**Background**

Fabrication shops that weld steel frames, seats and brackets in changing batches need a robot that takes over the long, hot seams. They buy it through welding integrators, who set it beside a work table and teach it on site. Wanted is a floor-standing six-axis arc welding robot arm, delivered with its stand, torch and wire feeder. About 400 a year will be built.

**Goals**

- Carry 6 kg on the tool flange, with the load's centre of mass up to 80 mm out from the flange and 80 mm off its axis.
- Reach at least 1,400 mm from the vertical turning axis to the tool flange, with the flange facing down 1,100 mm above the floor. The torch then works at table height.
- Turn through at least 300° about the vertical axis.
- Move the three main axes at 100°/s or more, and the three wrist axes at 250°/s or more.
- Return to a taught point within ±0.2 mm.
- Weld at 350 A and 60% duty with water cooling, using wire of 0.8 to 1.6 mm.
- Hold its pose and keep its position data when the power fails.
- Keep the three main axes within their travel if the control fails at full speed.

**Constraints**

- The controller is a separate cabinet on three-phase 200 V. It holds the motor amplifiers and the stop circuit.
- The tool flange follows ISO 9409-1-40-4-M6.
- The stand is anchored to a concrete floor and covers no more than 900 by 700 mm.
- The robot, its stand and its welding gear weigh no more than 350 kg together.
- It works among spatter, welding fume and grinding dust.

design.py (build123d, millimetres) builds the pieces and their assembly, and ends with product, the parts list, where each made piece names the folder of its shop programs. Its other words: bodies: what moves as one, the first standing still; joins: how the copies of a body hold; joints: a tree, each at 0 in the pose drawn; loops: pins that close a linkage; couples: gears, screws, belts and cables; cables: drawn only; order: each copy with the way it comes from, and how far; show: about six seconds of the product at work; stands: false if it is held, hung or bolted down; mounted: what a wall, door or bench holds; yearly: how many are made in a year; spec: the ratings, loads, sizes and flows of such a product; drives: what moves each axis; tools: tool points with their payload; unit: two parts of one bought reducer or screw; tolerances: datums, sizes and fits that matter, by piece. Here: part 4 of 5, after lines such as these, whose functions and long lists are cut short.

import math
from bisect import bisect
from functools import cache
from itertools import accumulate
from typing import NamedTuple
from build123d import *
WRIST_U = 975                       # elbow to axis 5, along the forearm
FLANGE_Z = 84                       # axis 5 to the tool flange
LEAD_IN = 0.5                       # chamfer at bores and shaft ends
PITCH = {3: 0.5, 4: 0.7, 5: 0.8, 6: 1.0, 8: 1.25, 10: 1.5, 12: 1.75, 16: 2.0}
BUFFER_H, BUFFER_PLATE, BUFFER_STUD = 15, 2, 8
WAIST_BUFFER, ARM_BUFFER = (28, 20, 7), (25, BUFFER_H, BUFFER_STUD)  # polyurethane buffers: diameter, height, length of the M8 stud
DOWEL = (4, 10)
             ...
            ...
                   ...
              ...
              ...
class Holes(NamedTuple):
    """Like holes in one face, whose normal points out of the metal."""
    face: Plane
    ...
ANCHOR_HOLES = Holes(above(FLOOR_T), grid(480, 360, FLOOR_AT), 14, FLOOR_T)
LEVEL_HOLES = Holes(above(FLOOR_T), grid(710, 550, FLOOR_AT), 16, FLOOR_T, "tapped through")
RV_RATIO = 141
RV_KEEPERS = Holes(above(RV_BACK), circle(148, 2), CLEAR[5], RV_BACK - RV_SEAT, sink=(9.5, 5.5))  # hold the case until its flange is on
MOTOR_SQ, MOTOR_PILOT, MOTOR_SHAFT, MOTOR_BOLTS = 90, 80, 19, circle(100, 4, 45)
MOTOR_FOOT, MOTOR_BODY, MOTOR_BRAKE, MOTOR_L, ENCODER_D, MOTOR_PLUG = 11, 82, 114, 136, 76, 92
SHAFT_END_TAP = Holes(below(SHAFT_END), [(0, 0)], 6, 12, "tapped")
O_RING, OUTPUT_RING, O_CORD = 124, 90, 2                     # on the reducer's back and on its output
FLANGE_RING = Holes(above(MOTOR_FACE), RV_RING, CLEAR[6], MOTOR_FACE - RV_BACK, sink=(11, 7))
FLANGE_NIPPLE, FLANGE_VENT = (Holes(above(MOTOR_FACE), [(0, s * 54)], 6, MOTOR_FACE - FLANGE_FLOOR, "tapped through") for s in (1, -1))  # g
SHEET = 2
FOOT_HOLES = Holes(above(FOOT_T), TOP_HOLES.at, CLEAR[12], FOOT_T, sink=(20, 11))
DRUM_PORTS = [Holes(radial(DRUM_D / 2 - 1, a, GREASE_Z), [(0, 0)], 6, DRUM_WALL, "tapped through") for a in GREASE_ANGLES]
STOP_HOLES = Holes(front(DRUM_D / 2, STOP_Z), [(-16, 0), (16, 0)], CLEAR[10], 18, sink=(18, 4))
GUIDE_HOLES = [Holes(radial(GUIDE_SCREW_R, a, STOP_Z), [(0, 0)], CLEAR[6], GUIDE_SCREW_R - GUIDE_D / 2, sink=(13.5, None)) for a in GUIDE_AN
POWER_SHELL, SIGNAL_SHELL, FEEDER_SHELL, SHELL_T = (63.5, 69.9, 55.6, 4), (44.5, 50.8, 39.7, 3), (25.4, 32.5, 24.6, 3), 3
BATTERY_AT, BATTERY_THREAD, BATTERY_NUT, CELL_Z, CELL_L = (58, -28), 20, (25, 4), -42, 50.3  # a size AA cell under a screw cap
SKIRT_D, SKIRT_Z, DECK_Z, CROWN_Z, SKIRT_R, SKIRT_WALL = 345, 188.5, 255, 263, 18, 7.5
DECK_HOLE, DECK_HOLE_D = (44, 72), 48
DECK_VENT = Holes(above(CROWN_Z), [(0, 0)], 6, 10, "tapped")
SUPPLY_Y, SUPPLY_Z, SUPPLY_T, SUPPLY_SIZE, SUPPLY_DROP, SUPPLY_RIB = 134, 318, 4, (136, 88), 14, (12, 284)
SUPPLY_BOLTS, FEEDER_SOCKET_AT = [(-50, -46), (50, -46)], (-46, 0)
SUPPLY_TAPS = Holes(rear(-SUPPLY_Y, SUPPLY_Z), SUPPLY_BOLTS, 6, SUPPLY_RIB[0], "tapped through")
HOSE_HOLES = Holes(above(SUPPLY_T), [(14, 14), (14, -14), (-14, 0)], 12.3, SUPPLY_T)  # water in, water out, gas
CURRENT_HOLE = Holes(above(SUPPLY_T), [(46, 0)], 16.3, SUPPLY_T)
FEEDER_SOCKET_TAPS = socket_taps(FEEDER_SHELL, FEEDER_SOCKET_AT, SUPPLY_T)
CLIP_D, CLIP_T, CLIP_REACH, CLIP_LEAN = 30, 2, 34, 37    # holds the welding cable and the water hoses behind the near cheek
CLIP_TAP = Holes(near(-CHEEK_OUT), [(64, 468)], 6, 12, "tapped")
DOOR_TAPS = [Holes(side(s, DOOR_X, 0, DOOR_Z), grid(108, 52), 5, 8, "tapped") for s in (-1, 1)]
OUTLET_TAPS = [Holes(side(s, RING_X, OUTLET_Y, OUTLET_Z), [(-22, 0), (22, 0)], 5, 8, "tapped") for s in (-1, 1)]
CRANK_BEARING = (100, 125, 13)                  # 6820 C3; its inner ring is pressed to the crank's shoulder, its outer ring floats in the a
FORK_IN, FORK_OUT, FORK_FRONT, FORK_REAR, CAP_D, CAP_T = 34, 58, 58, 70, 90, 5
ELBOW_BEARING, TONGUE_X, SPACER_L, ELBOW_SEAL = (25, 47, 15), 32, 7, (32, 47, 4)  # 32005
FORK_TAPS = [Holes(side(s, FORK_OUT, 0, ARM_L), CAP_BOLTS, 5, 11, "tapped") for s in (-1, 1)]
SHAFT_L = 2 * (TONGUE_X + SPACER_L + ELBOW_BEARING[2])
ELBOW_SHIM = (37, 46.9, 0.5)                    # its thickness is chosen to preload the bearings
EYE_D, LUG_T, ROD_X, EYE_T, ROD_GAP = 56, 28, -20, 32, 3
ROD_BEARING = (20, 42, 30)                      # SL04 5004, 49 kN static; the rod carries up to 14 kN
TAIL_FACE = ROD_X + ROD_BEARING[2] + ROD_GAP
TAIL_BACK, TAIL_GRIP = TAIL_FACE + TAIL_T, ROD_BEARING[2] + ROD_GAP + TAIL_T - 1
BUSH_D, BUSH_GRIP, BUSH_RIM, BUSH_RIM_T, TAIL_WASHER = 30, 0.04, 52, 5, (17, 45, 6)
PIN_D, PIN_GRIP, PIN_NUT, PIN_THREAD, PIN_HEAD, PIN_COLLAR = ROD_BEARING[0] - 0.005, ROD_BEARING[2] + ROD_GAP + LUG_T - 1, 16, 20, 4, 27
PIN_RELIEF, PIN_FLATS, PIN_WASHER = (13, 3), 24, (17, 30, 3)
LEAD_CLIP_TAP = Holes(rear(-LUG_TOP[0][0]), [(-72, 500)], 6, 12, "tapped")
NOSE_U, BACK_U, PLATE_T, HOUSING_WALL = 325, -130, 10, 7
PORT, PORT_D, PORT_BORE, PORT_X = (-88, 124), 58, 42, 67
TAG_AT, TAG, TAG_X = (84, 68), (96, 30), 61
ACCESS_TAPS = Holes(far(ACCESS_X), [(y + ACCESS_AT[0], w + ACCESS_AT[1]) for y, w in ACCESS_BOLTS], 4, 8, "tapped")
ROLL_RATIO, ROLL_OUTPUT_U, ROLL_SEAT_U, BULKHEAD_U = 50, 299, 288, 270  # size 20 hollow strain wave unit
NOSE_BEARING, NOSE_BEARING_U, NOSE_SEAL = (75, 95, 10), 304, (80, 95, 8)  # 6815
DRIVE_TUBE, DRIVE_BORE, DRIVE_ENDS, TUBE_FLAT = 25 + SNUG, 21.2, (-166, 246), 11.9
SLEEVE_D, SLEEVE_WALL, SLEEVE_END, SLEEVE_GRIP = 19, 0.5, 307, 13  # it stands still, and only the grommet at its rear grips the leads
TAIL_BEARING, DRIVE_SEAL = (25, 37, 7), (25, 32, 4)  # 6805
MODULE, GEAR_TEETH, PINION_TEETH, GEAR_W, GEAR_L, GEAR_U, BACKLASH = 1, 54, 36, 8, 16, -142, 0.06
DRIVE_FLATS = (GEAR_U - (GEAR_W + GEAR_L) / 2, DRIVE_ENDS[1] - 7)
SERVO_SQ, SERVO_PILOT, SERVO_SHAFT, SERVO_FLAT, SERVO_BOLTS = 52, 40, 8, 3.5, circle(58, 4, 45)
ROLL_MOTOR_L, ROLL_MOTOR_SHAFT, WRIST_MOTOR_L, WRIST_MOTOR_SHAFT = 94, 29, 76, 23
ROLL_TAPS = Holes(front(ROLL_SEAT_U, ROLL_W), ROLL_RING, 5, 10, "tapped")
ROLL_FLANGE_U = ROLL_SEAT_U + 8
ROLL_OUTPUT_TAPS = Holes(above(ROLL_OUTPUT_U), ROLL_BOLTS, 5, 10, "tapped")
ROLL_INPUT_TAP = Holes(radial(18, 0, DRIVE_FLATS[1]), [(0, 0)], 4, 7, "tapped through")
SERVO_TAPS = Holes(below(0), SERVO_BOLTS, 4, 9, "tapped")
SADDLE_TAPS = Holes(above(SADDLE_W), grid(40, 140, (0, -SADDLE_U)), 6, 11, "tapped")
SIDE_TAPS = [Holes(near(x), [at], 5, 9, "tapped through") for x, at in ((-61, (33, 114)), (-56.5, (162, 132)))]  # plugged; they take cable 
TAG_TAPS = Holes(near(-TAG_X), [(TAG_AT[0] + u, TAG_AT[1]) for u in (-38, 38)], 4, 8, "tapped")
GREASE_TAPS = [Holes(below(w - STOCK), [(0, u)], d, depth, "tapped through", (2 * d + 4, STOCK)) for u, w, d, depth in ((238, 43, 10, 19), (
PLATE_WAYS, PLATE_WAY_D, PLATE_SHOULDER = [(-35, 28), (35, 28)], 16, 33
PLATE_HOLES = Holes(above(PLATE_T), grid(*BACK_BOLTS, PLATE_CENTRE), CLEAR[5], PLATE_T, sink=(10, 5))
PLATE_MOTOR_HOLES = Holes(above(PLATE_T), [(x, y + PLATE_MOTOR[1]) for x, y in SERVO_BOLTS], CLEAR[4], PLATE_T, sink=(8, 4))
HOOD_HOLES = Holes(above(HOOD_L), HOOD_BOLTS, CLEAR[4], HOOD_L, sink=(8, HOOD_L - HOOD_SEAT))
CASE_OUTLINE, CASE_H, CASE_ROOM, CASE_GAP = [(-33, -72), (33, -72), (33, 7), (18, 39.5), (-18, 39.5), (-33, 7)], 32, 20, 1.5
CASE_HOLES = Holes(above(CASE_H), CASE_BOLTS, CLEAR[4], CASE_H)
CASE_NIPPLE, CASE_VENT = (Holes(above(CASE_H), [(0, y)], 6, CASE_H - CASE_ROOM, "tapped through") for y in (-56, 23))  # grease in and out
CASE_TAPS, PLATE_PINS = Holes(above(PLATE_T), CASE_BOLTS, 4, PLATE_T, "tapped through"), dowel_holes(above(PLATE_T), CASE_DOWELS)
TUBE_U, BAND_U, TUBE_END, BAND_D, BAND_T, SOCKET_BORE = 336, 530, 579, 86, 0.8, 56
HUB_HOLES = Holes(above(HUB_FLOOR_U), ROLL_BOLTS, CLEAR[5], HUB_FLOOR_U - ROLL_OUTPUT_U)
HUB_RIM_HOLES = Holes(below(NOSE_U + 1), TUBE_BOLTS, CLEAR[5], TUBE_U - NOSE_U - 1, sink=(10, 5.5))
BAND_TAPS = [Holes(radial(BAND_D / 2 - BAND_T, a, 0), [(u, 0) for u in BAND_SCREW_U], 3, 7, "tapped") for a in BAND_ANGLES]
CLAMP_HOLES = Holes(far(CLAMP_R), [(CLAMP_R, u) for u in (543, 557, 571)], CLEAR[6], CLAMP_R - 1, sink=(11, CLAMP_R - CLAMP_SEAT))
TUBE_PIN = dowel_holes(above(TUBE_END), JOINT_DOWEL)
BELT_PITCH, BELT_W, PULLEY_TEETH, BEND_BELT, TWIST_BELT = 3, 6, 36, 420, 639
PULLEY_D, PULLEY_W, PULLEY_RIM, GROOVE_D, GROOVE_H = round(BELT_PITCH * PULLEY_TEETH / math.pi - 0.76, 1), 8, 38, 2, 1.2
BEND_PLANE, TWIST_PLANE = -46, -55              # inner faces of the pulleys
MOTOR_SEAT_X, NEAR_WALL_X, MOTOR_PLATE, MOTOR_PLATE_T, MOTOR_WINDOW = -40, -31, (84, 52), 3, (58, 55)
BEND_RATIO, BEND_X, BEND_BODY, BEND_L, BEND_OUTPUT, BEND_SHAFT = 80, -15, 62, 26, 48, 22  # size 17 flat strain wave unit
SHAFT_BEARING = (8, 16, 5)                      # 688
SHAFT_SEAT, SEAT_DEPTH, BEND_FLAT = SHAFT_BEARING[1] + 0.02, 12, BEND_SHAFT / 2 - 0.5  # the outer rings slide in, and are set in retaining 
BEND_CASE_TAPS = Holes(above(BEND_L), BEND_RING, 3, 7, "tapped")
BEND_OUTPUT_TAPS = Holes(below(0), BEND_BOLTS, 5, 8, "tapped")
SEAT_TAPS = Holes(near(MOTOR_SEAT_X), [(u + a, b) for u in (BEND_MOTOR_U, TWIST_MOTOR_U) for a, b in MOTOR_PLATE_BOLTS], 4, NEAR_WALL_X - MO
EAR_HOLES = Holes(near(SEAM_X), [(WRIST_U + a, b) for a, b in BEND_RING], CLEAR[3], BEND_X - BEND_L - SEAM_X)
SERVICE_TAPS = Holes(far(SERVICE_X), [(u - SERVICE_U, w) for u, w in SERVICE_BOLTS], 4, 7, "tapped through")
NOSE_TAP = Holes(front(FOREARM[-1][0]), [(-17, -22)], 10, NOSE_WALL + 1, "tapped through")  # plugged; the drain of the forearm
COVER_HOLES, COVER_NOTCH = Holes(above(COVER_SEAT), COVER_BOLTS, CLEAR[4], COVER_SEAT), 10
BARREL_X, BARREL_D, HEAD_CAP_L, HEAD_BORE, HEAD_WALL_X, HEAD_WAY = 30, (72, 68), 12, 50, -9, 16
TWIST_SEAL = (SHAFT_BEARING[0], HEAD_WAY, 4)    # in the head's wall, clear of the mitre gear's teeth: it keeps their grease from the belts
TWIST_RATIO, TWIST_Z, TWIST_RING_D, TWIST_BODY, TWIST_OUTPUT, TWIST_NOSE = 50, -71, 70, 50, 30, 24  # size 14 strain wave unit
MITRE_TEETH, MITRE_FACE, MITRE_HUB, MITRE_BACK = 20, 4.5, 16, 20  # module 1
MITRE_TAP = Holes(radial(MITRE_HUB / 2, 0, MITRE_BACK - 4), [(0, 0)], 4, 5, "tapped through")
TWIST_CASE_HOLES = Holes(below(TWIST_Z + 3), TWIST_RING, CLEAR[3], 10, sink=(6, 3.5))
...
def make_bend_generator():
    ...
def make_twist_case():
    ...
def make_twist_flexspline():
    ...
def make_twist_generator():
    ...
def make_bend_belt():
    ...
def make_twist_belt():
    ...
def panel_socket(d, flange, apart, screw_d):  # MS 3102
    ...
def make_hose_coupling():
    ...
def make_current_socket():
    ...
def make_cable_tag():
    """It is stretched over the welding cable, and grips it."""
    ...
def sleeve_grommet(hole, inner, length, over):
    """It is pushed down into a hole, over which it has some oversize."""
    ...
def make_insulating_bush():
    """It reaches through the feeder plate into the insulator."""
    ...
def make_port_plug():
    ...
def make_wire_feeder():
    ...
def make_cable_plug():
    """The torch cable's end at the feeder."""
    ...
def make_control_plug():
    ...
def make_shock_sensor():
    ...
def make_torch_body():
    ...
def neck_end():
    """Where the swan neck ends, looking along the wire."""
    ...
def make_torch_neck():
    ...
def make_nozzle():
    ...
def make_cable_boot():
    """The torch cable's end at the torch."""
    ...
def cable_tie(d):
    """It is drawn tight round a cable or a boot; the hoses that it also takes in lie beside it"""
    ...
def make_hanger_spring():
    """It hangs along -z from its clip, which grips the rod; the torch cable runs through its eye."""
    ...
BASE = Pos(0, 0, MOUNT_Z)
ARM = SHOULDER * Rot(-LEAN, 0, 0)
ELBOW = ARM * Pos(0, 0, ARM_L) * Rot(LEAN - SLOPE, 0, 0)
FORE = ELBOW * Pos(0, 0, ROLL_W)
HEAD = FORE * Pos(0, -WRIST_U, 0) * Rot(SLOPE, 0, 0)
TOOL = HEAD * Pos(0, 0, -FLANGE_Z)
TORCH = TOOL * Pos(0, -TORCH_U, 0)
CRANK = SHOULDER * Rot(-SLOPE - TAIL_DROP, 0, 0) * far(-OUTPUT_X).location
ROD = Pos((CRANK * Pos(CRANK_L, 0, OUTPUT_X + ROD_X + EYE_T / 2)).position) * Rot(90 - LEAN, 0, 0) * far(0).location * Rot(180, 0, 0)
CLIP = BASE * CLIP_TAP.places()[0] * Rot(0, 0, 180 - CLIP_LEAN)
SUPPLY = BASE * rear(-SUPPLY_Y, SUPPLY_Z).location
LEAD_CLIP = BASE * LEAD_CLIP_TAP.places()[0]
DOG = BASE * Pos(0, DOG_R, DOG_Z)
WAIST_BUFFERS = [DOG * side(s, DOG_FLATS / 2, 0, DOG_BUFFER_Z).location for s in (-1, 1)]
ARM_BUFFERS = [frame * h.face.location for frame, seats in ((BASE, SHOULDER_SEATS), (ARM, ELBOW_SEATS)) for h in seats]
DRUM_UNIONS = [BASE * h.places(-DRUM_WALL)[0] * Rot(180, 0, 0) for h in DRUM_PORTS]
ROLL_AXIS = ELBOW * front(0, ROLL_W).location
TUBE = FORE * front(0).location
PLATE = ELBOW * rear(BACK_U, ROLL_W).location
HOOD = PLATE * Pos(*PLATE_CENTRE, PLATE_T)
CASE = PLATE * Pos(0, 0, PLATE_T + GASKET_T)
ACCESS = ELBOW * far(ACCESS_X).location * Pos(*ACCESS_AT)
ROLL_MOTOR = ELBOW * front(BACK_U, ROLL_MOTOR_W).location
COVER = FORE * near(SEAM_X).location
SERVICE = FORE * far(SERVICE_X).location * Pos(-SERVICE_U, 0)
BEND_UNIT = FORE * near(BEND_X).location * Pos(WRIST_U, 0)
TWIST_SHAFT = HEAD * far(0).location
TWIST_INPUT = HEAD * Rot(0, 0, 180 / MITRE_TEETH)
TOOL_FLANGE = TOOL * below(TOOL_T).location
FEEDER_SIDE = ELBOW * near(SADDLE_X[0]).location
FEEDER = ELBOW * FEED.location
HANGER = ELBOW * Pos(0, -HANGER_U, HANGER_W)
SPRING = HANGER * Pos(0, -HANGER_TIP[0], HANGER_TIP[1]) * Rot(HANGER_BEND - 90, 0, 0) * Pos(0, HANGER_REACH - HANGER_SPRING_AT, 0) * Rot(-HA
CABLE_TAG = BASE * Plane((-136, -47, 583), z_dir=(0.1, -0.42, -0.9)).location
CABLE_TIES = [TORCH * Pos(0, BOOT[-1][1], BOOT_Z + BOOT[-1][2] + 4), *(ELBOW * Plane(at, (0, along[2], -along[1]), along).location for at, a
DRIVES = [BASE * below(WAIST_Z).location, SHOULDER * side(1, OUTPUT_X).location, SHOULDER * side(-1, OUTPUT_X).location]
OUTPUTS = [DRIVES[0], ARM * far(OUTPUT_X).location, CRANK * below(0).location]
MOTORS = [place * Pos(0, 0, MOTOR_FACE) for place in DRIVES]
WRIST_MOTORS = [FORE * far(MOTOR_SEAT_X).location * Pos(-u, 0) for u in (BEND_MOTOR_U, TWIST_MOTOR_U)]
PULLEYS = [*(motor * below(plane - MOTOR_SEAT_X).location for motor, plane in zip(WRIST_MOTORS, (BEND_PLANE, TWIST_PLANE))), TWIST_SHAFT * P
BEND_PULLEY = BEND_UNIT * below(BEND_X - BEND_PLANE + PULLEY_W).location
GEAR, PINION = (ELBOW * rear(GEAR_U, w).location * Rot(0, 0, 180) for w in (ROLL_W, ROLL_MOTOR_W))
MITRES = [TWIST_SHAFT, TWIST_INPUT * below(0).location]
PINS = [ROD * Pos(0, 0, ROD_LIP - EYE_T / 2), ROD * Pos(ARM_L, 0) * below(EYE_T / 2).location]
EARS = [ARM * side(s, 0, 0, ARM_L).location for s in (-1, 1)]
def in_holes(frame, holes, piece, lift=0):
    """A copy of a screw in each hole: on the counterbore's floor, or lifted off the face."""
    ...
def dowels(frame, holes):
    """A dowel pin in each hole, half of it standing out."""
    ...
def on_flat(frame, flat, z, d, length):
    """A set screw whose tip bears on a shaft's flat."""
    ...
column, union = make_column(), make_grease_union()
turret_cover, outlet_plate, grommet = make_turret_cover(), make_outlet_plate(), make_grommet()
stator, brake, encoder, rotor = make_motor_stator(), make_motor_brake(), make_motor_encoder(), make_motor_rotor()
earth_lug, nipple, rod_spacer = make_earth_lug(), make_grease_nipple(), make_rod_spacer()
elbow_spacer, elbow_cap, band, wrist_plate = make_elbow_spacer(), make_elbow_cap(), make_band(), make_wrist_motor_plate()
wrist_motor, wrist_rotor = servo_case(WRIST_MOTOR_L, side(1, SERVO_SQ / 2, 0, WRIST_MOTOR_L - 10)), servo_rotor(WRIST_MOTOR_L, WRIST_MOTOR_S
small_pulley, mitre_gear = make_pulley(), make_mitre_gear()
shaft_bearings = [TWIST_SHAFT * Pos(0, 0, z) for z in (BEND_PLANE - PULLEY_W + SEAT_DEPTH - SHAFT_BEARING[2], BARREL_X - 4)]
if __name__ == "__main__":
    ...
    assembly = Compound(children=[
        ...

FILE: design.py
        *[place * union for place in DRUM_UNIONS],  # Grease union
        *in_holes(BASE, DRUM_PORTS[0], nipple),  # Grease nipple
        *[copy for place in DRIVES[1:] for copy in in_holes(place, FLANGE_NIPPLE, nipple)],  # Grease nipple
        *in_holes(BASE, DRUM_PORTS[1], set_screw(6, 8), 2),  # Vent plug, thread lock
        *[copy for place in DRIVES[1:] for copy in in_holes(place, FLANGE_VENT, set_screw(6, 8))],  # Vent plug, thread lock
        *[place * stator for place in MOTORS],  # Motor stator
        *[place * brake for place in MOTORS],  # Motor brake
        *[place * encoder for place in MOTORS],  # Motor encoder
        *[place * rotor for place in MOTORS],  # Motor rotor
        *[place * Pos(x, y, MOTOR_FOOT) * screw(6, 20) for place in MOTORS for x, y in MOTOR_BOLTS],  # Motor screw
        BASE * make_turret(),  # Turret-1
        DOG * make_waist_dog(),  # Waist dog-1
        *[place * buffer_pad(*WAIST_BUFFER) for place in WAIST_BUFFERS],  # Stop buffer
        *[place * buffer_stud(*WAIST_BUFFER) for place in WAIST_BUFFERS],  # Stop buffer stud
        *[place * buffer_pad(*ARM_BUFFER) for place in ARM_BUFFERS],  # Arm buffer
        *[place * buffer_stud(*ARM_BUFFER) for place in ARM_BUFFERS],  # Arm buffer stud
        SUPPLY * make_supply_plate(),  # Supply plate-1
        *in_holes(BASE, SUPPLY_TAPS, screw(6, 16), SUPPLY_T),  # Supply plate screw, thread lock
        SUPPLY * Pos(*FEEDER_SOCKET_AT, SUPPLY_T) * panel_socket(*FEEDER_SHELL),  # Feeder socket-1
        *in_holes(SUPPLY, FEEDER_SOCKET_TAPS, screw(3, 6), SHELL_T),  # Socket screw
        *in_holes(SUPPLY, HOSE_HOLES, make_hose_coupling()),  # Hose coupling
        *[SUPPLY * Pos(*at) * Rot(180, 0, 0) * nut(12, thin=True) for at in HOSE_HOLES.at],  # Coupling nut
        *in_holes(SUPPLY, CURRENT_HOLE, make_current_socket()),  # Current socket
        SUPPLY * Pos(*CURRENT_HOLE.at[0]) * Rot(180, 0, 0) * nut(16, thin=True),  # Current socket nut-1
        BASE * Pos(*DECK_HOLE, DECK_Z + 5.5) * sleeve_grommet(DECK_HOLE_D, DECK_HOLE_D - 6, 18, 1),  # Deck grommet-1
        CLIP * make_hose_clip(),  # Hose clip-1
        LEAD_CLIP * make_lead_clip(),  # Lead clip-1
        *in_holes(BASE, [CLIP_TAP, LEAD_CLIP_TAP], button_screw(6, 12), CLIP_T),  # Clip screw, thread lock
        *[BASE * h.face.location * turret_cover for h in DOOR_TAPS],  # Turret cover
        *in_holes(BASE, DOOR_TAPS, button_screw(5, 8), SHEET),  # Turret cover screw
        *[BASE * h.face.location * outlet_plate for h in OUTLET_TAPS],  # Outlet plate
        *[BASE * h.face.location * grommet for h in OUTLET_TAPS],  # Grommet
        *in_holes(BASE, OUTLET_TAPS, button_screw(5, 8), SHEET),  # Outlet screw
        ARM * make_lower_arm(),  # Lower arm-1
        OUTPUTS[1] * make_arm_pilot(),  # Arm pilot-1
        CRANK * make_crank(),  # Crank-1
        CRANK * Pos(0, 0, LEAD_IN) * bearing_inner(*CRANK_BEARING),  # Crank bearing inner-1
        CRANK * Pos(0, 0, LEAD_IN) * bearing_outer(*CRANK_BEARING),  # Crank bearing outer-1
        ROD * make_link_rod(),  # Link rod-1
        *[pin * roller_ring(outer=False) for pin in PINS],  # Rod bearing inner
        *[pin * roller_ring(outer=True) for pin in PINS],  # Rod bearing outer
        PINS[0] * make_rod_pin(),  # Rod pin-1
        PINS[1] * make_tail_pin(),  # Tail pin-1
        PINS[1] * Pos(0, 0, TAIL_FACE - ROD_X) * make_tail_bush(),  # Tail bush-1
        *[pin * Pos(0, 0, ROD_BEARING[2]) * rod_spacer for pin in PINS],  # Rod spacer
        PINS[0] * Pos(0, 0, PIN_GRIP + 1) * ring(*PIN_WASHER),  # Pin washer-1
        PINS[1] * Pos(0, 0, TAIL_GRIP + 1) * ring(*TAIL_WASHER),  # Tail washer-1
        *[pin * Pos(0, 0, grip + 1 + washer[2]) * nut(PIN_NUT) for pin, grip, washer in zip(PINS, (PIN_GRIP, TAIL_GRIP), (PIN_WASHER, TAIL_WASHER))],  # Pin nut, thread lock
        ELBOW * make_elbow_housing(),  # Elbow housing-1
        ELBOW * near(0).location * make_elbow_shaft(),  # Elbow shaft-1
        *[ear * Pos(0, 0, TONGUE_X) * elbow_spacer for ear in EARS],  # Elbow spacer
        *[ear * below(TONGUE_X + SPACER_L - 0.5).location * lip_seal(*ELBOW_SEAL) for ear in EARS],  # Elbow seal
        *[ear * Pos(0, 0, TONGUE_X + SPACER_L) * bearing_inner(*ELBOW_BEARING) for ear in EARS],  # Elbow bearing cone
        *[ear * Pos(0, 0, TONGUE_X + SPACER_L) * bearing_outer(*ELBOW_BEARING) for ear in EARS],  # Elbow bearing cup
        *[ear * Pos(0, 0, SHAFT_L / 2) * ring(*ELBOW_SHIM) for ear in EARS],  # Elbow shim
        *[ear * Pos(0, 0, FORK_OUT) * elbow_cap for ear in EARS],  # Elbow cap
        *in_holes(ARM, FORK_TAPS, button_screw(5, 14), CAP_T),  # Elbow cap screw
        ELBOW * near(-PORT_X).location * Pos(*PORT) * make_port_plug(),  # Port plug-1
        ELBOW * near(-TAG_X).location * Pos(*TAG_AT) * make_tag_plate(),  # Tag plate-1
        *in_holes(ELBOW, TAG_TAPS, button_screw(4, 8), SHEET),  # Tag screw
        ACCESS * make_housing_cover(),  # Housing cover-1
        *in_holes(ELBOW, ACCESS_TAPS, button_screw(4, 8), SHEET),  # Housing cover screw
        *in_holes(ELBOW, GREASE_TAPS[0], screw(10, 12)),  # Drain plug
        *in_holes(ELBOW, GREASE_TAPS[1], screw(8, 12)),  # Grease plug, thread lock
        *in_holes(ELBOW, SIDE_TAPS, set_screw(5, 6), -1),  # Side plug, thread lock
        ROLL_AXIS * make_roll_case(),  # Roll reducer case-1
        TUBE * make_roll_flexspline(),  # Roll flexspline-1
        ROLL_AXIS * make_roll_generator(),  # Roll wave generator-1
        *in_holes(ELBOW, ROLL_TAPS, screw(5, 16), ROLL_FLANGE_U - ROLL_SEAT_U),  # Roll reducer screw
        ROLL_AXIS * make_drive_tube(),  # Drive tube-1
        *[on_flat(ROLL_AXIS, TUBE_FLAT, z, 4, 6) for z in DRIVE_FLATS],  # Gear set screw, thread lock
        on_flat(PINION, SERVO_FLAT, (GEAR_W + GEAR_L) / 2, 4, 6),  # Gear set screw, thread lock
        PLATE * make_motor_plate(),  # Motor plate-1
        *in_holes(PLATE, PLATE_HOLES, screw(5, 14)),  # Motor plate screw
        *[PLATE * Pos(x, y, PLATE_T) * sleeve_grommet(PLATE_WAY_D, PLATE_WAY_D - 4, PLATE_T, 0.4) for x, y in PLATE_WAYS],  # Plate grommet
        PLATE * bearing_inner(*TAIL_BEARING),  # Drive bearing inner-1
        PLATE * bearing_outer(*TAIL_BEARING),  # Drive bearing outer-1
        ROLL_MOTOR * servo_case(ROLL_MOTOR_L, above(ROLL_MOTOR_L + 6)),  # Roll motor-1
        ROLL_MOTOR * servo_rotor(ROLL_MOTOR_L, ROLL_MOTOR_SHAFT),  # Roll motor rotor-1
        *in_holes(PLATE, PLATE_MOTOR_HOLES, screw(4, 12)),  # Roll motor screw
        GEAR * make_roll_gear(),  # Roll gear-1
        PINION * make_roll_pinion(),  # Roll pinion-1
        PLATE * Pos(0, 0, PLATE_T) * make_case_gasket(),  # Case gasket-1
        CASE * make_gear_case(),  # Gear case-1
        CASE * below(CASE_ROOM + DRIVE_SEAL[2]).location * lip_seal(*DRIVE_SEAL),  # Drive seal-1
        *dowels(PLATE, PLATE_PINS),  # Gear case dowel
        *in_holes(CASE, CASE_HOLES, screw(4, 40)),  # Gear case screw
        *in_holes(CASE, CASE_NIPPLE, nipple),  # Grease nipple
        *in_holes(CASE, CASE_VENT, set_screw(6, 8)),  # Vent plug, thread lock
        *in_holes(BASE, DECK_VENT, set_screw(6, 8)),  # Vent plug, thread lock
        ROLL_AXIS * make_cable_sleeve(),  # Cable sleeve-1
        CASE * Pos(0, 0, CASE_H) * sleeve_grommet(SLEEVE_D - 2 * SLEEVE_WALL, SLEEVE_GRIP, 10, 0.4),  # Sleeve grommet-1
        HOOD * make_rear_cover(),  # Rear cover-1
        *in_holes(HOOD, HOOD_HOLES, screw(4, 25)),  # Rear cover screw
        ROLL_AXIS * Pos(0, 0, NOSE_BEARING_U) * bearing_inner(*NOSE_BEARING),  # Nose bearing inner-1
        ROLL_AXIS * Pos(0, 0, NOSE_BEARING_U) * bearing_outer(*NOSE_BEARING),  # Nose bearing outer-1
        ROLL_AXIS * below(NOSE_U - 1).location * lip_seal(*NOSE_SEAL),  # Nose seal-1
        TUBE * make_roll_hub(),  # Roll hub-1
        TUBE * make_sleeve_bush(),  # Sleeve bush-1
        *in_holes(TUBE, HUB_HOLES, screw(5, 18)),  # Hub screw
        TUBE * make_forearm_tube(),  # Forearm tube-1
        *in_holes(TUBE, HUB_RIM_HOLES, screw(5, 14)),  # Tube screw
        FORE * make_forearm(),  # Forearm-1
        *dowels(TUBE, TUBE_PIN),  # Forearm dowel
        *in_holes(TUBE, CLAMP_HOLES, screw(6, 25)),  # Forearm screw
        *in_holes(FORE, NOSE_TAP, set_screw(10, 8), 1),  # Forearm plug, thread lock
        SERVICE * make_forearm_cover(),  # Forearm cover-1
        *in_holes(FORE, SERVICE_TAPS, button_screw(4, 8), SHEET),  # Forearm cover screw
        *[TUBE * Rot(0, 0, a) * band for a in (0, 180)],  # Band
        *in_holes(TUBE, BAND_TAPS, button_screw(3, 6), BAND_T),  # Band screw
        *[place * Rot(0, 0, turn) * wrist_motor for place, turn in zip(WRIST_MOTORS, (0, 180))],  # Wrist motor
        *[place * wrist_rotor for place in WRIST_MOTORS],  # Wrist motor rotor
        *[place * Pos(0, 0, -MOTOR_PLATE_T) * wrist_plate for place in WRIST_MOTORS],  # Wrist motor plate

        *[copy for place in WRIST_MOTORS for copy in in_holes(place, SERVO_TAPS, button_screw(4, 10), MOTOR_PLATE_T)],  # Wrist motor screw, thread lock
        *in_holes(FORE, SEAT_TAPS, button_screw(4, 10), MOTOR_PLATE_T),  # Tension screw, thread lock
        *[place * small_pulley for place in PULLEYS],  # Pulley
        *[on_flat(place, SERVO_FLAT, (PULLEY_W + 1) / 2, 3, 10) for place in PULLEYS],  # Pulley set screw, thread lock
        BEND_PULLEY * make_bend_pulley(),  # Bend pulley-1
        on_flat(BEND_PULLEY, BEND_FLAT, (PULLEY_W + 1) / 2, 3, 5),  # Bend pulley set screw, thread lock-1
        FORE * near(BEND_PLANE - 1).location * Pos(WRIST_U, 0) * make_bend_belt(),  # Bend belt-1
        FORE * near(TWIST_PLANE - 1).location * Pos(WRIST_U, 0) * make_twist_belt(),  # Twist belt-1
        COVER * make_belt_cover(),  # Belt cover-1
        *in_holes(COVER, COVER_HOLES, screw(4, 12)),  # Belt cover screw
        BEND_UNIT * make_bend_case(),  # Bend reducer case-1
        HEAD * near(BEND_X).location * make_bend_flexspline(),  # Bend flexspline-1
        BEND_UNIT * make_bend_generator(),  # Bend wave generator-1
        *in_holes(FORE, EAR_HOLES, screw(3, 10)),  # Bend reducer screw
        HEAD * make_wrist_head(),  # Wrist head-1
        *in_holes(HEAD, HEAD_HOLES, screw(5, 12)),  # Head screw
        TWIST_SHAFT * Pos(0, 0, BEND_X) * lip_seal(*TWIST_SEAL),  # Twist seal-1
        *in_holes(HEAD, HEAD_PLUG, set_screw(5, 6), -2),  # Head plug, thread lock
        *in_holes(HEAD, NECK_NIPPLE, nipple),  # Grease nipple
        HEAD * far(BARREL_X).location * make_head_cap(),  # Head cap-1
        *in_holes(HEAD * far(BARREL_X).location, HEAD_CAP_HOLES, screw(3, 12)),  # Head cap screw
        TWIST_SHAFT * make_twist_shaft(),  # Twist shaft-1
        *[place * bearing_inner(*SHAFT_BEARING) for place in shaft_bearings],  # Shaft bearing inner
        *[place * bearing_outer(*SHAFT_BEARING) for place in shaft_bearings],  # Shaft bearing outer
        *[place * mitre_gear for place in MITRES],  # Mitre gear
        *[on_flat(place, SERVO_FLAT, MITRE_BACK - 4, 4, 4) for place in MITRES],  # Mitre set screw, thread lock
        HEAD * make_twist_case(),  # Twist reducer case-1
        TOOL * Pos(0, 0, FLANGE_Z) * make_twist_flexspline(),  # Twist flexspline-1
        TWIST_INPUT * make_twist_generator(),  # Twist wave generator-1
        *in_holes(HEAD, TWIST_CASE_HOLES, screw(3, 12)),  # Twist reducer screw
        TOOL_FLANGE * make_tool_flange(),  # Tool flange-1
        *in_holes(TOOL_FLANGE, TOOL_DOWEL, dowel_pin(*DOWEL), -DOWEL[1]),  # Tool flange dowel
        *in_holes(TOOL_FLANGE, TOOL_HOLES, screw(4, 12)),  # Tool flange screw
        TOOL * make_torch_bracket(),  # Torch bracket-1
        *in_holes(TOOL_FLANGE, TOOL_PIN_HOLE, dowel_pin(*BRACKET_DOWEL), -BRACKET_DOWEL[1] / 2),  # Dowel-1
        *in_holes(TOOL, BRACKET_HOLES, screw(6, 20)),  # Bracket screw
        TOOL * make_sensor_holder(),  # Sensor holder-1
        *[copy for frame, holes in ((TORCH, SENSOR_PINS), (TOOL, BRACKET_PINS)) for copy in dowels(frame, holes)],  # Holder dowel
        *in_holes(TOOL, HOLDER_HOLES[0], screw(8, 25)),  # Holder screw
        TORCH * make_shock_sensor(),  # Shock sensor-1
        *in_holes(TOOL, HOLDER_HOLES[1], screw(5, 20)),  # Sensor screw
        TORCH * make_torch_body(),  # Torch body-1
        *[copy for taps, r in ((STEM_TAPS[:2], STEM_FLAT), (STEM_TAPS[2:], TORCH_STEM / 2)) for copy in in_holes(TORCH, taps, set_screw(4, 5), r + 5 - STEM_SLEEVE / 2)],  # Stem set screw
        *in_holes(TORCH, STEM_CLAMP, screw(5, 16)),  # Stem clamp screw
        TORCH * make_torch_neck(),  # Torch neck-1
        TORCH * neck_end().location * make_nozzle(),  # Nozzle-1
        TORCH * Pos(0, 0, BOOT_Z) * make_cable_boot(),  # Cable boot-1
        TORCH * Pos(0, 0, BOOT_Z + BOOT_TIE) * cable_tie(BOOT[0][0]),  # Boot tie-1
        *[place * cable_tie(TORCH_CABLE - TIE_BITE) for place in CABLE_TIES],  # Cable tie
        ELBOW * make_feeder_saddle(),  # Feeder saddle-1
        *in_holes(ELBOW, SADDLE_TAPS, screw(6, 12), SADDLE_T),  # Saddle screw, thread lock
        FEEDER_SIDE * make_feeder_plate(),  # Feeder plate-1
        *in_holes(ELBOW, SADDLE_SIDE_HOLES, button_screw(6, 16), FEEDER_PLATE_T),  # Feeder plate screw
        *[FEEDER_SIDE * Pos(u, w, -SADDLE_T) * Rot(180, 0, 0) * nut(6, True) for u, w in SADDLE_BOLTS],  # Feeder plate nut
        FEEDER_SIDE * Pos(*INSULATOR_AT, -INSULATOR_T) * make_feeder_insulator(),  # Feeder insulator-1
        *[FEEDER_SIDE * Pos(u, w) * make_insulating_bush() for u, w in FEEDER_BOLTS],  # Insulating bush
        *[FEEDER_SIDE * Pos(u, w, FEEDER_PLATE_T + BUSH_FLANGE) * ring(*BUSH_WASHER) for u, w in FEEDER_BOLTS],  # Feeder washer
        *[FEEDER_SIDE * Pos(u, w, FEEDER_PLATE_T + BUSH_FLANGE + BUSH_WASHER[2]) * button_screw(6, 25) for u, w in FEEDER_BOLTS],  # Feeder screw, thread lock
        ELBOW * make_wire_feeder(),  # Wire feeder-1
        FEEDER * front(70).location * make_cable_plug(),  # Cable plug-1
        FEEDER_SIDE * PLUG_PLACE * Pos(0, 0, FEEDER_PLATE_T) * make_control_plug(),  # Control plug-1
        *[FEEDER_SIDE * Pos(u, w) * Rot(180, 0, 0) * button_screw(4, 12) for u, w in PLUG_BOLTS],  # Plug screw
        CABLE_TAG * make_cable_tag(),  # Cable tag-1
        HANGER * make_hanger_rod(),  # Hanger rod-1
        HANGER * make_hanger_foot(),  # Hanger foot-1
        *in_holes(HANGER, FOOT_MOUNT, screw(6, 25)),  # Hanger foot screw
        *in_holes(HANGER, FOOT_CLAMP, screw(5, 20)),  # Hanger clamp screw
        SPRING * make_hanger_spring(),  # Hanger spring-1
    ])


# ================================================================ the product
def spot(frame, point=(0, 0, 0)): return [round(v, 3) for v in (frame * Pos(*point)).position]
def way(frame, point=(0, 0, 1)): return [round(v, 5) for v in (frame * Pos(*point)).position - frame.position]
def copies(name, first, last=None): return [f"{name}-{k}" for k in range(first, (last or first) + 1)]
def each(k, *names): return [f"{name}-{k}" for name in names]
def made(material, finish): return {"material": material, "finish": finish}
def bought(name, finish, material, grams, *threads): return {"bought": name, "finish": finish, "material": material, "grams": grams, **({"threads": [t for group in threads for t in group]} if threads else {})}
def thread(d, start, end, male=False, pitch=None): return [{"male": male, "d": d, "pitch": pitch or PITCH[d], "from": list(start), "to": list(end)}]
def tapped(holes): return [t for place in holes.places() for t in thread(holes.d, spot(place), spot(place, (0, 0, -holes.depth)), pitch=holes.pitch)]
def hinge(name, on, moves, frame, axis=(0, 0, 1), **more): return {"name": name, "type": "hinge", "on": on, "moves": moves, "at": spot(frame), "axis": way(frame, axis), **more}
def put(names, frame, travel, axis=(0, 0, 1)): return {"put": [names] if isinstance(names, str) else names, "from": way(frame, axis), "travel": travel}
def group(name, first, *rest): return {"group": name, "steps": [{"put": [first] if isinstance(first, str) else first}, *rest]}
def run(body, frame, *points, aside=(0, 0, 0)): return [[body, spot(frame, Vector(p) + Vector(aside))] for p in points]
def cable(d, finish, *runs): return {"d": d, "finish": finish, "through": [point for points in runs for point in points]}


def screw_in(name, frame, holes, first=1, travel=40):
    """A step for each face that screws go into."""
    groups = [holes] if isinstance(holes, Holes) else holes
    ends = [0, *accumulate(len(h.at) for h in groups)]
    return [put(copies(name, first + a, first + b - 1), frame * h.face.location, travel) for h, a, b in zip(groups, ends, ends[1:])]


CREAM, SLATE, BLUE, BLACK = "#d6d0c0 paint", "#40647e paint", "#2b7ac6 paint", "#1c1c1e paint"
DUCTILE, A356, ALU, S235, C45, ALLOY, SHEET_STEEL = "ductile iron", "aluminium A356", "aluminium 6061-T6", "mild steel S235", "steel C45", "alloy steel 42CrMo4", "steel DC01"
MADE = {
    "Floor plate": made(S235, BLUE), "Column": made(S235, BLUE), "Top plate": made(S235, BLUE),
    "Base": made(DUCTILE, SLATE), "Base cover": made(SHEET_STEEL, SLATE), "Waist stop": made(ALLOY, "blackened steel"), "Cable guide": made(S235, "zinc steel"),
    "Connector box": made(A356, SLATE), "Connector plate": made(S235, SLATE), "Battery board": made("FR4", "green plastic"),
    "Turret": made(DUCTILE, CREAM), "Waist dog": made(ALLOY, "blackened steel"), "Supply plate": made(S235, CREAM), "Turret cover": made(SHEET_STEEL, CREAM), "Outlet plate": made(SHEET_STEEL, CREAM), "Motor flange": made(ALU, CREAM),
    "Lower arm": made(A356, CREAM), "Crank": made(DUCTILE, CREAM), "Link rod": made(DUCTILE, CREAM), "Rod pin": made(ALLOY, "blackened steel"), "Rod spacer": made(C45, "blackened steel"),
    "Elbow shaft": made(C45, "steel"), "Elbow spacer": made(C45, "steel"), "Elbow cap": made(ALU, CREAM),
    "Elbow housing": made(f"{A356}-T6", CREAM), "Tag plate": made(SHEET_STEEL, CREAM), "Motor plate": made(ALU, CREAM), "Rear cover": made(A356, CREAM),
    "Roll gear": made(C45, "steel"), "Roll pinion": made(C45, "steel"), "Gear case": made(ALU, "aluminium"), "Drive tube": made(S235, "steel"), "Cable sleeve": made("stainless steel 304", "stainless steel"),
    "Roll hub": made(C45, CREAM), "Forearm tube": made(ALU, CREAM), "Band": made(SHEET_STEEL, CREAM),
    "Forearm": made(A356, CREAM), "Forearm cover": made(SHEET_STEEL, CREAM), "Belt cover": made(A356, CREAM), "Wrist motor plate": made(S235, "zinc steel"), "Pulley": made(ALU, "aluminium"), "Bend pulley": made(ALU, "aluminium"),
    "Wrist head": made(A356, CREAM), "Head cap": made(ALU, CREAM), "Twist shaft": made(C45, "steel"), "Tool flange": made(C45, "blackened steel"),
    "Torch bracket": made(ALU, "#26262a anodised aluminium"), "Sensor holder": made(ALU, "#4e443c anodised aluminium"),
    "Feeder saddle": made(S235, "#4a423c paint"), "Feeder plate": made(S235, "#4a423c paint"), "Feeder insulator": made("phenolic laminate", "#5a3a22 plastic"),
    "Hanger rod": made(ALLOY, "blackened steel"), "Hanger foot": made(S235, "blackened steel"),
    "Arm pilot": made(C45, "blackened steel"), "Tail pin": made(ALLOY, "blackened steel"), "Tail bush": made(C45, "blackened steel"),
    "Housing cover": made(SHEET_STEEL, CREAM), "Case gasket": made("card", "#5f7358 card"), "Sleeve bush": made("acetal (POM)", "black plastic"),
}
STANDARD = {
    "Levelling bolt": "ISO4017 M16x30", "Anchor stud": "ROD M12x40", "Anchor nut": "ISO4032 M12", "Anchor washer": "ISO7089 M12", "Foot screw": "ISO4762 M12x40", "Foot nut": "ISO4032 M12",
    "Base cover screw": "ISO7380 M5x8", "Stop screw": "ISO4762 M10x25", "Guide screw": "ISO10642 M6x45", "Box screw": "ISO4762 M6x16", "Connector plate screw": "ISO4762 M5x12",
    "Coupling nut": "ISO4035 M12x1", "Current socket nut": "ISO4035 M16x1.5", "Earth screw": "ISO4762 M5x10", "Earth stud": "STUD M5x12", "Earth nut": "ISO7040 M5",
    "Power socket screw": "ISO4762 M4x6", "Socket screw": "ISO4762 M3x6", "Standoff": "STANDOFF M3x8", "Board screw": "ISO4762 M3x6", "Supply plate screw, thread lock": "ISO4762 M6x16",
    "Case screw": "ISO4762 M5x25", "Output screw, thread lock": "ISO4762 M10x65 12.9", "O-ring": f"ORING {O_RING}x{O_CORD}", "Output O-ring": f"ORING {OUTPUT_RING}x{O_CORD}", "Vent plug, thread lock": "ISO4026 M6x8",
    "Draw screw, thread lock": "ISO4762 M6x40", "Flange screw": "ISO4762 M6x45", "Motor screw": "ISO4762 M6x20", "Clip screw, thread lock": "ISO7380 M6x12",
    "Turret cover screw": "ISO7380 M5x8", "Outlet screw": "ISO7380 M5x8", "Gear case screw": "ISO4762 M4x40", "Forearm cover screw": "ISO7380 M4x8", "Housing cover screw": "ISO7380 M4x8", "Pin nut, thread lock": "ISO4032 M16", "Pin washer": "ISO7089 M16",
    "Side plug, thread lock": "ISO4026 M5x6", "Forearm plug, thread lock": "ISO4026 M10x8", "Elbow cap screw": "ISO7380 M5x14", "Tag screw": "ISO7380 M4x8", "Drain plug": "ISO4762 M10x12", "Grease plug, thread lock": "ISO4762 M8x12",
    "Roll reducer screw": "ISO4762 M5x16", "Gear set screw, thread lock": "ISO4026 M4x6", "Motor plate screw": "ISO4762 M5x14",
    "Roll motor screw": "ISO4762 M4x12", "Rear cover screw": "ISO4762 M4x25", "Hub screw": "ISO4762 M5x18", "Tube screw": "ISO4762 M5x14", "Forearm screw": "ISO4762 M6x25", "Band screw": "ISO7380 M3x6",
    "Wrist motor screw, thread lock": "ISO7380 M4x10", "Tension screw, thread lock": "ISO7380 M4x10", "Pulley set screw, thread lock": "ISO4026 M3x10", "Bend pulley set screw, thread lock": "ISO4026 M3x5", "Belt cover screw": "ISO4762 M4x12",
    "Bend reducer screw": "ISO4762 M3x10", "Head screw": "ISO4762 M5x12", "Head plug, thread lock": "ISO4026 M5x6", "Head cap screw": "ISO4762 M3x12",
    "Mitre set screw, thread lock": "ISO4026 M4x4", "Twist reducer screw": "ISO4762 M3x12", "Tool flange screw": "ISO4762 M4x12", "Bracket screw": "ISO4762 M6x20",
    "Holder screw": "ISO4762 M8x25", "Stem set screw": "ISO4026 M4x5", "Stem clamp screw": "ISO4762 M5x16", "Sensor screw": "ISO4762 M5x20", "Saddle screw, thread lock": "ISO4762 M6x12", "Feeder plate screw": "ISO7380 M6x16", "Feeder plate nut": "ISO7040 M6",
    "Feeder screw, thread lock": "ISO7380 M6x25", "Plug screw": "ISO7380 M4x12", "Hanger foot screw": "ISO4762 M6x25", "Hanger clamp screw": "ISO4762 M5x20",
    **dict.fromkeys(("Gear case dowel", "Forearm dowel", "Tool flange dowel", "Holder dowel"), "ISO2338 4x10"), "Dowel": "ISO2338 6x16", "Output dowel": "ISO2338 10x24",
}
BIG_REDUCER, BIG_MOTOR = f"cycloidal reducer size 42, {RV_RATIO}:1, with main bearings and output seal", "AC servo motor 200 V 1 kW 3.2 N m 3000 rpm with 24 V brake 7.8 N m and absolute encoder"
ROLL_SERVO, WRIST_SERVO = (f"AC servo motor 200 V {watts} W {torque} N m 3000 rpm, 5000 rpm at most, with shaft seal, 24 V brake {torque} N m and absolute encoder" for watts, torque in ((200, 0.64), (100, 0.32)))
ROLL_UNIT, BEND_REDUCER, TWIST_UNIT = (f"strain wave reducer size {size}, {ratio}:1, sealed, with crossed roller bearing" for size, ratio in (("20 hollow shaft", ROLL_RATIO), ("17 hollow shaft", BEND_RATIO), (14, TWIST_RATIO)))
MIG_TORCH = "water-cooled MIG/MAG robot torch 350 A"
WAIST_PAD, ARM_PAD = (f"polyurethane buffer {d} x {height}, 92 Shore A, with stud M8 x {stud}" for d, height, stud in (WAIST_BUFFER, ARM_BUFFER))
ROD_ROLLERS = "full complement roller bearing SL04 5004, sealed"
BOUGHT = {
    "Power socket": bought("panel socket MS 3102 40-9, 47 contacts, of which 22 for 23 A", "aluminium", "aluminium", 190),
    "Signal socket": bought("panel socket MS 3102 28-21, 37 contacts", "aluminium", "aluminium", 80),
    "Feeder socket": bought("panel socket MS 3102 16S-1, 7 contacts", "aluminium", "aluminium", 28),
    "Hose coupling": bought("bulkhead quick coupling DN 5, M12 x 1", "brass", "brass", 26, thread(12, (0, 0, 0), (0, 0, -11), True, 1)),
    "Current socket": bought("insulated welding current panel socket 400 A, M16 x 1.5", "black plastic", "brass", 60, thread(16, (0, 0, 0), (0, 0, -13), True, 1.5)),
    "Earth lug": bought("angled ring cable lug M5 for 2.5 mm2", "tin", "copper", 2),
    "Cable tag": bought("marker ring for welding cable 14", "#d8a020 plastic", "PVC", 12),
    "Battery": bought("lithium cell size AA 3.6 V 2400 mAh", "#7a3a8a plastic", "steel", 18),
    "Battery holder": bought("panel holder for one AA cell, M20 x 1", "black plastic", "PA6", 9, thread(BATTERY_THREAD, (0, 0, 0), (0, 0, -14), True, 1), thread(BATTERY_THREAD, (0, 0, 2), (0, 0, 10), True, 1)),
    "Battery holder nut": bought("ring nut M20 x 1", "brass", "brass", 6, thread(BATTERY_THREAD, (0, 0, 0), (0, 0, BATTERY_NUT[1]), pitch=1)),
    "Battery cap": bought("screw cap M20 x 1 with contact, for an AA cell holder", "black plastic", "PA6", 3, thread(BATTERY_THREAD, (0, 0, 2), (0, 0, 11), pitch=1)),
    "Reducer case": bought(BIG_REDUCER, "steel", "steel", 2200), "Reducer output": bought(BIG_REDUCER, "steel", "steel", 3900), "Input gear": bought(BIG_REDUCER, "steel", "steel", 220),
    "Motor seal": bought("shaft seal 32 x 45 x 7", "black rubber", "rubber NBR", 9),
    "Grease nipple": bought("grease nipple DIN 71412 M6", "zinc steel", "steel", 3, thread(6, (0, 0, 0), (0, 0, -6), True)),
    "Grease union": bought("grease line union M6, for hose 6 x 4", "brass", "brass", 3, thread(6, (0, 0, 0), (0, 0, -5.5), True)),
    "Motor stator": bought(BIG_MOTOR, "#b9b7b0 paint", "steel", 2500), "Motor brake": bought(BIG_MOTOR, "#3a3a3c paint", "steel", 900),
    "Motor encoder": bought(BIG_MOTOR, "black plastic", "PA6-GF30", 250), "Motor rotor": bought(BIG_MOTOR, "steel", "steel", 1250, tapped(SHAFT_END_TAP)),
    "Sealing ring": bought("copper sealing ring DIN 7603 A 6 x 10", "copper", "copper", 0.4),
    "Stop buffer": bought(WAIST_PAD, "#3a3226 plastic", "TPU", 13), "Stop buffer stud": bought(WAIST_PAD, "zinc steel", "steel", 12, thread(8, (0, 0, 0), (0, 0, -WAIST_BUFFER[2]), True)),
    "Arm buffer": bought(ARM_PAD, "#3a3226 plastic", "TPU", 8), "Arm buffer stud": bought(ARM_PAD, "zinc steel", "steel", 11, thread(8, (0, 0, 0), (0, 0, -BUFFER_STUD), True)),
    "Rod bearing inner": bought(ROD_ROLLERS, "steel", "steel", 65), "Rod bearing outer": bought(ROD_ROLLERS, "steel", "steel", 135),
    "Feeder washer": bought("large washer ISO 7093 6.4 x 18 x 1.6", "zinc steel", "steel", 3),
    "Sleeve grommet": bought("split tube end grommet 13 x 18", "black rubber", "rubber EPDM", 2), "Boot tie": bought("cable tie 4 x 140", "black plastic", "PA6", 0.7), "Cable tie": bought("cable tie 4 x 100", "black plastic", "PA6", 0.5),
    "Grommet": bought("cable grommet 16 x 20", "black rubber", "rubber EPDM", 2),
    "Trough grommet": bought("split cable grommet 76 x 32", "black rubber", "rubber EPDM", 10), "Deck grommet": bought("split cable grommet 42 x 48", "black rubber", "rubber EPDM", 12),
    "Plate grommet": bought("split cable grommet 12 x 16", "black rubber", "rubber EPDM", 1), "Hose clip": bought("rubber-lined cable clamp DIN 3016, 24 x 15", "zinc steel", "steel", 20),
    "Elbow shim": bought("shim ring DIN 988 37 x 47 x 0.5", "steel", "steel", 3), "Lead clip": bought("rubber-lined cable clamp DIN 3016, 18 x 15", "zinc steel", "steel", 15),
    "Tail washer": bought("hardened washer DIN 6340 17 x 45 x 6", "blackened steel", "steel", 64),
    "Drive bearing inner": bought("ball bearing 6805 2RS", "steel", "steel", 9), "Drive bearing outer": bought("ball bearing 6805 2RS", "steel", "steel", 13),
    "Shaft bearing inner": bought("ball bearing 688 2RS", "steel", "steel", 1.3), "Shaft bearing outer": bought("ball bearing 688 2RS", "steel", "steel", 2.7),
    "Drive seal": bought("shaft seal 25 x 32 x 4", "black rubber", "rubber NBR", 2), "Twist seal": bought("shaft seal 8 x 16 x 4", "black rubber", "rubber NBR", 1.5),
    "Crank bearing inner": bought("ball bearing 6820 2RS C3", "steel", "steel", 130), "Crank bearing outer": bought("ball bearing 6820 2RS C3", "steel", "steel", 180),
    "Elbow seal": bought("shaft seal 32 x 47 x 4", "black rubber", "rubber NBR", 6),
    "Elbow bearing cone": bought("tapered roller bearing 32005", "steel", "steel", 37), "Elbow bearing cup": bought("tapered roller bearing 32005", "steel", "steel", 78),
    "Port plug": bought("rubber hole plug 42", "#d6d0c0 rubber", "rubber EPDM", 14),
    "Roll reducer case": bought(ROLL_UNIT, "steel", "steel", 640), "Roll flexspline": bought(ROLL_UNIT, "steel", "steel", 300, tapped(ROLL_OUTPUT_TAPS)), "Roll wave generator": bought(ROLL_UNIT, "steel", "steel", 260, tapped(ROLL_INPUT_TAP)),
    "Roll motor": bought(ROLL_SERVO, BLACK, "steel", 950, tapped(SERVO_TAPS)), "Roll motor rotor": bought(ROLL_SERVO, "steel", "steel", 260),
    "Nose bearing inner": bought("ball bearing 6815 2RS", "steel", "steel", 60), "Nose bearing outer": bought("ball bearing 6815 2RS", "steel", "steel", 90),
    "Nose seal": bought("shaft seal 80 x 95 x 8", "black rubber", "rubber NBR", 22),
    "Wrist motor": bought(WRIST_SERVO, BLACK, "steel", 650, tapped(SERVO_TAPS)), "Wrist motor rotor": bought(WRIST_SERVO, "steel", "steel", 170),
    "Bend belt": bought(f"toothed belt HTD {BEND_BELT}-3M-{BELT_W}", "black rubber", "rubber CR", 7), "Twist belt": bought(f"toothed belt HTD {TWIST_BELT}-3M-{BELT_W}", "black rubber", "rubber CR", 10),
    "Bend reducer case": bought(BEND_REDUCER, "steel", "steel", 260, tapped(BEND_CASE_TAPS)), "Bend flexspline": bought(BEND_REDUCER, "steel", "steel", 140, tapped(BEND_OUTPUT_TAPS)), "Bend wave generator": bought(BEND_REDUCER, "steel", "steel", 90),
    "Mitre gear": bought(f"mitre gear module 1, {MITRE_TEETH} teeth, hardened, bore 8", "blackened steel", "steel", 18, tapped(MITRE_TAP)),
    "Twist reducer case": bought(TWIST_UNIT, "blackened steel", "steel", 330), "Twist flexspline": bought(TWIST_UNIT, "steel", "steel", 80, tapped(TWIST_OUTPUT_TAPS)), "Twist wave generator": bought(TWIST_UNIT, "steel", "steel", 60),
    "Shock sensor": bought("torch shock sensor 24 V, insulated, with clamp sleeve 20", "#5b5048 paint", "aluminium", 620, *map(tapped, (SENSOR_TAPS, *STEM_TAPS, STEM_CLAMP_TAP))),
    "Torch body": bought(MIG_TORCH, "#8a7a66 paint", "brass", 520, thread(BOOT_THREAD, (0, 0, BOOT_Z + 12), (0, 0, SENSOR_TOP + 12), True, 1.5)),
    "Torch neck": bought(MIG_TORCH, "black plastic", "copper", 150), "Nozzle": bought(MIG_TORCH, "#6e655c paint", "copper", 170),
    "Cable boot": bought("torch cable end, M16 x 1.5", "#4a4c50 plastic", "PVC", 110, thread(BOOT_THREAD, (0, 0, 0), (0, 0, 12), pitch=1.5)),
    "Insulating bush": bought("insulating shoulder bush M6, glass-epoxy laminate", "#8a9a5a plastic", "FR4", 2.5),
    "Wire feeder": bought("robot wire feeder 24 V 80 W with gas valve, for wire 0.8 to 1.6", "#3f3833 paint", "aluminium", 3300, tapped(FEEDER_TAPS)),
    "Cable plug": bought("torch cable end with bend guard", "#2c3a4c plastic", "PVC", 260),
    "Control plug": bought("terminal block for feeder lead, gas and water", "#2e2a28 plastic", "PA6", 40, tapped(PLUG_TAPS)),
    "Hanger spring": bought("cable hanger spring 2 x 19 with rod clip and eye", "#6b5a52 paint", "spring steel", 45),
}
PIECES = {**{name: {"folder": name.lower().replace(" ", "_"), **entry} for name, entry in MADE.items()}, **BOUGHT,
          **{name: {"bought": size, **({"finish": "blackened steel"} if size[3:7] in ("4762", "7380", "1064", "4026") else {})} for name, size in STANDARD.items()}}


def drive_case(k): return [*each(k, "Reducer case", "Motor flange", "O-ring", "Motor seal", "Grease nipple", "Vent plug, thread lock", "Motor stator", "Motor brake", "Motor encoder"), *copies("Case screw", 2 * k - 1, 2 * k), *copies("Flange screw", 16 * k - 15, 16 * k), *copies("Motor screw", 4 * k - 3, 4 * k)]
def output_screws(k): return copies("Output screw, thread lock", 6 * k - 5, 6 * k)
def drive_output(k): return [*each(k, "Reducer output", "Output O-ring", "Output dowel"), *output_screws(k)]
def drive_rotor(k): return each(k, "Motor rotor", "Input gear", "Sealing ring", "Draw screw, thread lock")
def pin_names(k): return [("Rod pin-1", "Tail pin-1")[k - 1], ("Pin washer-1", "Tail washer-1")[k - 1], f"Pin nut, thread lock-{k}"]
def pin_set(k): return [*pin_names(k), *each(k, "Rod spacer", "Rod bearing inner")]
def buffer(name, k): return each(k, name, f"{name} stud")


BODIES = {
    "base": ["Floor plate-1", "Base-1", *drive_case(1)],
    "turret": [
        *each(1, "Turret", "Waist dog", "Deck grommet", "Hose clip", "Lead clip", "Cable tag", "Supply plate", "Feeder socket", "Current socket", "Current socket nut"), "Vent plug, thread lock-5", *drive_output(1), *drive_case(2), *drive_case(3),
        *(c for k in (1, 2) for c in (*each(k, "Turret cover", "Outlet plate", "Grommet", "Supply plate screw, thread lock", "Clip screw, thread lock"), *buffer("Stop buffer", k), *buffer("Arm buffer", k))),
        *copies("Turret cover screw", 1, 8), *copies("Outlet screw", 1, 4), *copies("Socket screw", 5, 8), *copies("Hose coupling", 1, 3), *copies("Coupling nut", 1, 3)],
    "lower arm": ["Lower arm-1", "Arm pilot-1", *drive_output(2), "Crank bearing outer-1", *(c for k in (1, 2) for c in (*each(k, "Elbow seal", "Elbow bearing cup", "Elbow shim", "Elbow cap"), *buffer("Arm buffer", k + 2))), *copies("Elbow cap screw", 1, 8)],
    "crank": ["Crank-1", *drive_output(3), "Crank bearing inner-1", *pin_set(1)],
    "link rod": ["Link rod-1", *copies("Rod bearing outer", 1, 2)],
    "elbow housing": [
        *each(1, "Elbow housing", "Elbow shaft", "Gear case", "Port plug", "Tag plate", "Drain plug", "Grease plug, thread lock", "Roll reducer case", "Motor plate", "Drive bearing outer", "Roll motor", "Rear cover", "Nose bearing outer", "Nose seal"),
        *each(1, "Feeder saddle", "Feeder plate", "Feeder insulator", "Wire feeder", "Cable plug", "Control plug", "Hanger rod", "Hanger foot", "Hanger spring"), *pin_set(2), "Grease nipple-4", "Vent plug, thread lock-4", "Cable tie-3",
        *each(1, "Tail bush", "Housing cover", "Case gasket", "Drive seal", "Cable sleeve", "Sleeve grommet"),
        *(c for k in (1, 2) for c in each(k, "Side plug, thread lock", "Gear case dowel", "Feeder washer", "Hanger foot screw", "Hanger clamp screw")),
        *(c for k in (1, 2) for c in each(k, "Elbow spacer", "Elbow bearing cone", "Tag screw", "Plate grommet", "Feeder plate screw", "Feeder plate nut", "Insulating bush", "Feeder screw, thread lock", "Plug screw")),
        *(c for k in (1, 2, 3, 4) for c in each(k, "Motor plate screw", "Roll motor screw", "Gear case screw", "Rear cover screw", "Housing cover screw", "Saddle screw, thread lock")), *copies("Roll reducer screw", 1, 8)],
    "forearm": [
        *each(1, "Forearm tube", "Roll hub", "Roll flexspline", "Nose bearing inner", "Sleeve bush", "Forearm", "Forearm dowel", "Forearm plug, thread lock", "Forearm cover", "Bend belt", "Twist belt", "Belt cover", "Bend reducer case"),
        *(c for k in (1, 2) for c in each(k, "Band", "Wrist motor", "Wrist motor plate")), *copies("Band screw", 1, 8), *copies("Forearm screw", 1, 3), *copies("Forearm cover screw", 1, 4),
        *(c for k in range(1, 7) for c in each(k, "Hub screw", "Tube screw", "Belt cover screw")), *(c for k in range(1, 9) for c in each(k, "Wrist motor screw, thread lock", "Tension screw, thread lock", "Bend reducer screw"))],
    "wrist head": [*each(1, "Wrist head", "Bend flexspline", "Head plug, thread lock", "Head cap", "Twist seal", "Twist reducer case"), "Shaft bearing outer-2", "Grease nipple-5", *copies("Head screw", 1, 4), *copies("Head cap screw", 1, 4), *copies("Twist reducer screw", 1, 6)],
    "tool": [*each(1, "Tool flange", "Tool flange dowel", "Twist flexspline", "Torch bracket", "Dowel", "Sensor holder", "Holder screw", "Shock sensor", "Stem clamp screw", "Torch body", "Torch neck", "Nozzle", "Cable boot", "Boot tie", "Cable tie"), "Cable tie-2",
             *(c for k in (1, 2, 3, 4) for c in each(k, "Tool flange screw", "Bracket screw", "Holder dowel", "Stem set screw")), *copies("Sensor screw", 1, 2)],
    "waist rotor": drive_rotor(1), "shoulder rotor": drive_rotor(2), "elbow rotor": drive_rotor(3),
    "roll rotor": ["Roll motor rotor-1", "Roll pinion-1", "Gear set screw, thread lock-3"],
    "roll input": [*each(1, "Drive tube", "Roll wave generator", "Roll gear", "Drive bearing inner"), *copies("Gear set screw, thread lock", 1, 2)],
    "bend rotor": each(1, "Wrist motor rotor", "Pulley", "Pulley set screw, thread lock"),
    "bend input": each(1, "Bend wave generator", "Bend pulley", "Bend pulley set screw, thread lock", "Shaft bearing outer"),
    "twist rotor": each(2, "Wrist motor rotor", "Pulley", "Pulley set screw, thread lock"),
    "twist shaft": [*each(1, "Twist shaft", "Mitre gear", "Mitre set screw, thread lock"), *each(3, "Pulley", "Pulley set screw, thread lock"), *copies("Shaft bearing inner", 1, 2)],
    "twist input": ["Twist wave generator-1", *each(2, "Mitre gear", "Mitre set screw, thread lock")],
}
FLOOR, X_AXIS, BACK_X = Location(), (1, 0, 0), (-1, 0, 0)
DOWN = (0, 0, -1)


def reducer_steps(k, travel):
    frame = DRIVES[k - 1]
    return [group(f"reducer {k}", each(k, "Reducer case", "Reducer output"), put(f"Output dowel-{k}", frame, 20, DOWN), put(f"Output O-ring-{k}", frame, 20, DOWN)), put(f"@reducer {k}", frame, travel), *screw_in("Case screw", frame, RV_KEEPERS, 2 * k - 1, 120)]

def drive_steps(k):
    """The reducer is in place and its link stands on the output: screws, flange and motor follow from the motor's side."""
    frame = DRIVES[k - 1]
    return [
        put(output_screws(k), frame, 120),  # the lock also seals their threads
        group(f"flange {k}", f"Motor flange-{k}", put(f"Motor seal-{k}", frame, 20, DOWN), put(f"O-ring-{k}", frame, 20, DOWN), put(copies("Grease union", 1, 2) if k == 1 else each(k, "Grease nipple", "Vent plug, thread lock"), frame, 20)),
        put(f"@flange {k}", frame, 150), *screw_in("Flange screw", frame, FLANGE_RING, 16 * k - 15, 120),
        group(f"motor {k}", each(k, "Motor stator", "Motor brake", "Motor encoder", "Motor rotor"), *(put(name, frame, 50, DOWN) for name in drive_rotor(k)[1:])),
        put(f"@motor {k}", frame, 170), put(copies("Motor screw", 4 * k - 3, 4 * k), frame, 130)]


def pin_steps(k):
    pin, washer, pin_nut = pin_names(k)
    return [put(pin, PINS[k - 1], 90, DOWN), put(washer, PINS[k - 1], 25), put(pin_nut, PINS[k - 1], 22)]


def wrist_motor_steps(k):
    frame = WRIST_MOTORS[k - 1]
    return [
        group(f"wrist motor {k}", each(k, "Wrist motor", "Wrist motor rotor"), put(f"Wrist motor plate-{k}", frame, 30, DOWN), put(copies("Wrist motor screw, thread lock", 4 * k - 3, 4 * k), frame, 20, DOWN),
              put(f"Pulley-{k}", frame, 25, DOWN), put(f"Pulley set screw, thread lock-{k}", PULLEYS[k - 1], 20, X_AXIS)),
        put(f"@wrist motor {k}", frame, 95, DOWN)]


def buffer_steps(name, places, first=1):
    return [put(buffer(name, k), place, 16) for k, place in enumerate(places, first)]


ORDER = [
    {"put": ["Floor plate-1"]}, put(copies("Column", 1, 4), FLOOR, 30), put("Top plate-1", FLOOR, 30),
    *screw_in("Levelling bolt", FLOOR, LEVEL_HOLES), *(step for name in ("Anchor stud", "Anchor washer", "Anchor nut") for step in screw_in(name, FLOOR, ANCHOR_HOLES, travel=50)),
    group("waist", "Base-1", put("Waist stop-1", BASE, 70), *screw_in("Stop screw", BASE, STOP_HOLES), put("Cable guide-1", BASE, 100), *screw_in("Guide screw", BASE, GUIDE_HOLES, travel=50),
          *(put(f"Grease union-{k}", place, 20) for k, place in enumerate(DRUM_UNIONS, 3)), *screw_in("Grease nipple", BASE, DRUM_PORTS[0]), *screw_in("Vent plug, thread lock", BASE, DRUM_PORTS[1]),
          put("Trough grommet-1", BASE, 30, DOWN), *reducer_steps(1, 230),
          group("turret", "Turret-1", group("dog", "Waist dog-1", *buffer_steps("Stop buffer", WAIST_BUFFERS)), put("@dog", BASE, 70, DOWN),
                *buffer_steps("Arm buffer", ARM_BUFFERS[:2]), put("Deck grommet-1", BASE, 30), *screw_in("Vent plug, thread lock", BASE, DECK_VENT, 5)),
          put("@turret", BASE, 80), *drive_steps(1)),  # the waist's loop is greased and laid in its open lane, and led through the deck as the turret comes down
    put("@waist", BASE, 40), *screw_in("Foot screw", BASE, FOOT_HOLES, travel=60), put(copies("Foot nut", 1, 4), BASE, 30, DOWN),
    group("arm", "Lower arm-1", put("Arm pilot-1", OUTPUTS[1], 45), {"put": ["Crank-1"], "path": [way(CRANK, (0, 0, 20)), way(CRANK, (170, 0, 0))]}, put(each(1, "Crank bearing inner", "Crank bearing outer"), CRANK, 40, DOWN),
          *buffer_steps("Arm buffer", ARM_BUFFERS[2:], 3),
          group("rod", "Link rod-1", *(put(each(k, "Rod bearing inner", "Rod bearing outer"), ROD, 40) for k in (1, 2)), put("Rod spacer-2", PINS[1], 20)),
          put("@rod", ARM, 150, (0, 1, 0)), put("Rod spacer-1", ARM, 60, (0, 1, 0)), *pin_steps(1)),
    # The arm hangs in the hoist until both reducers are in. The near case is left loose until its output is bolted to the crank, so that it finds the far one's axis.
    put("@arm", BASE, 260), *(step for k in (2, 3) for step in (*reducer_steps(k, 80), *drive_steps(k))),
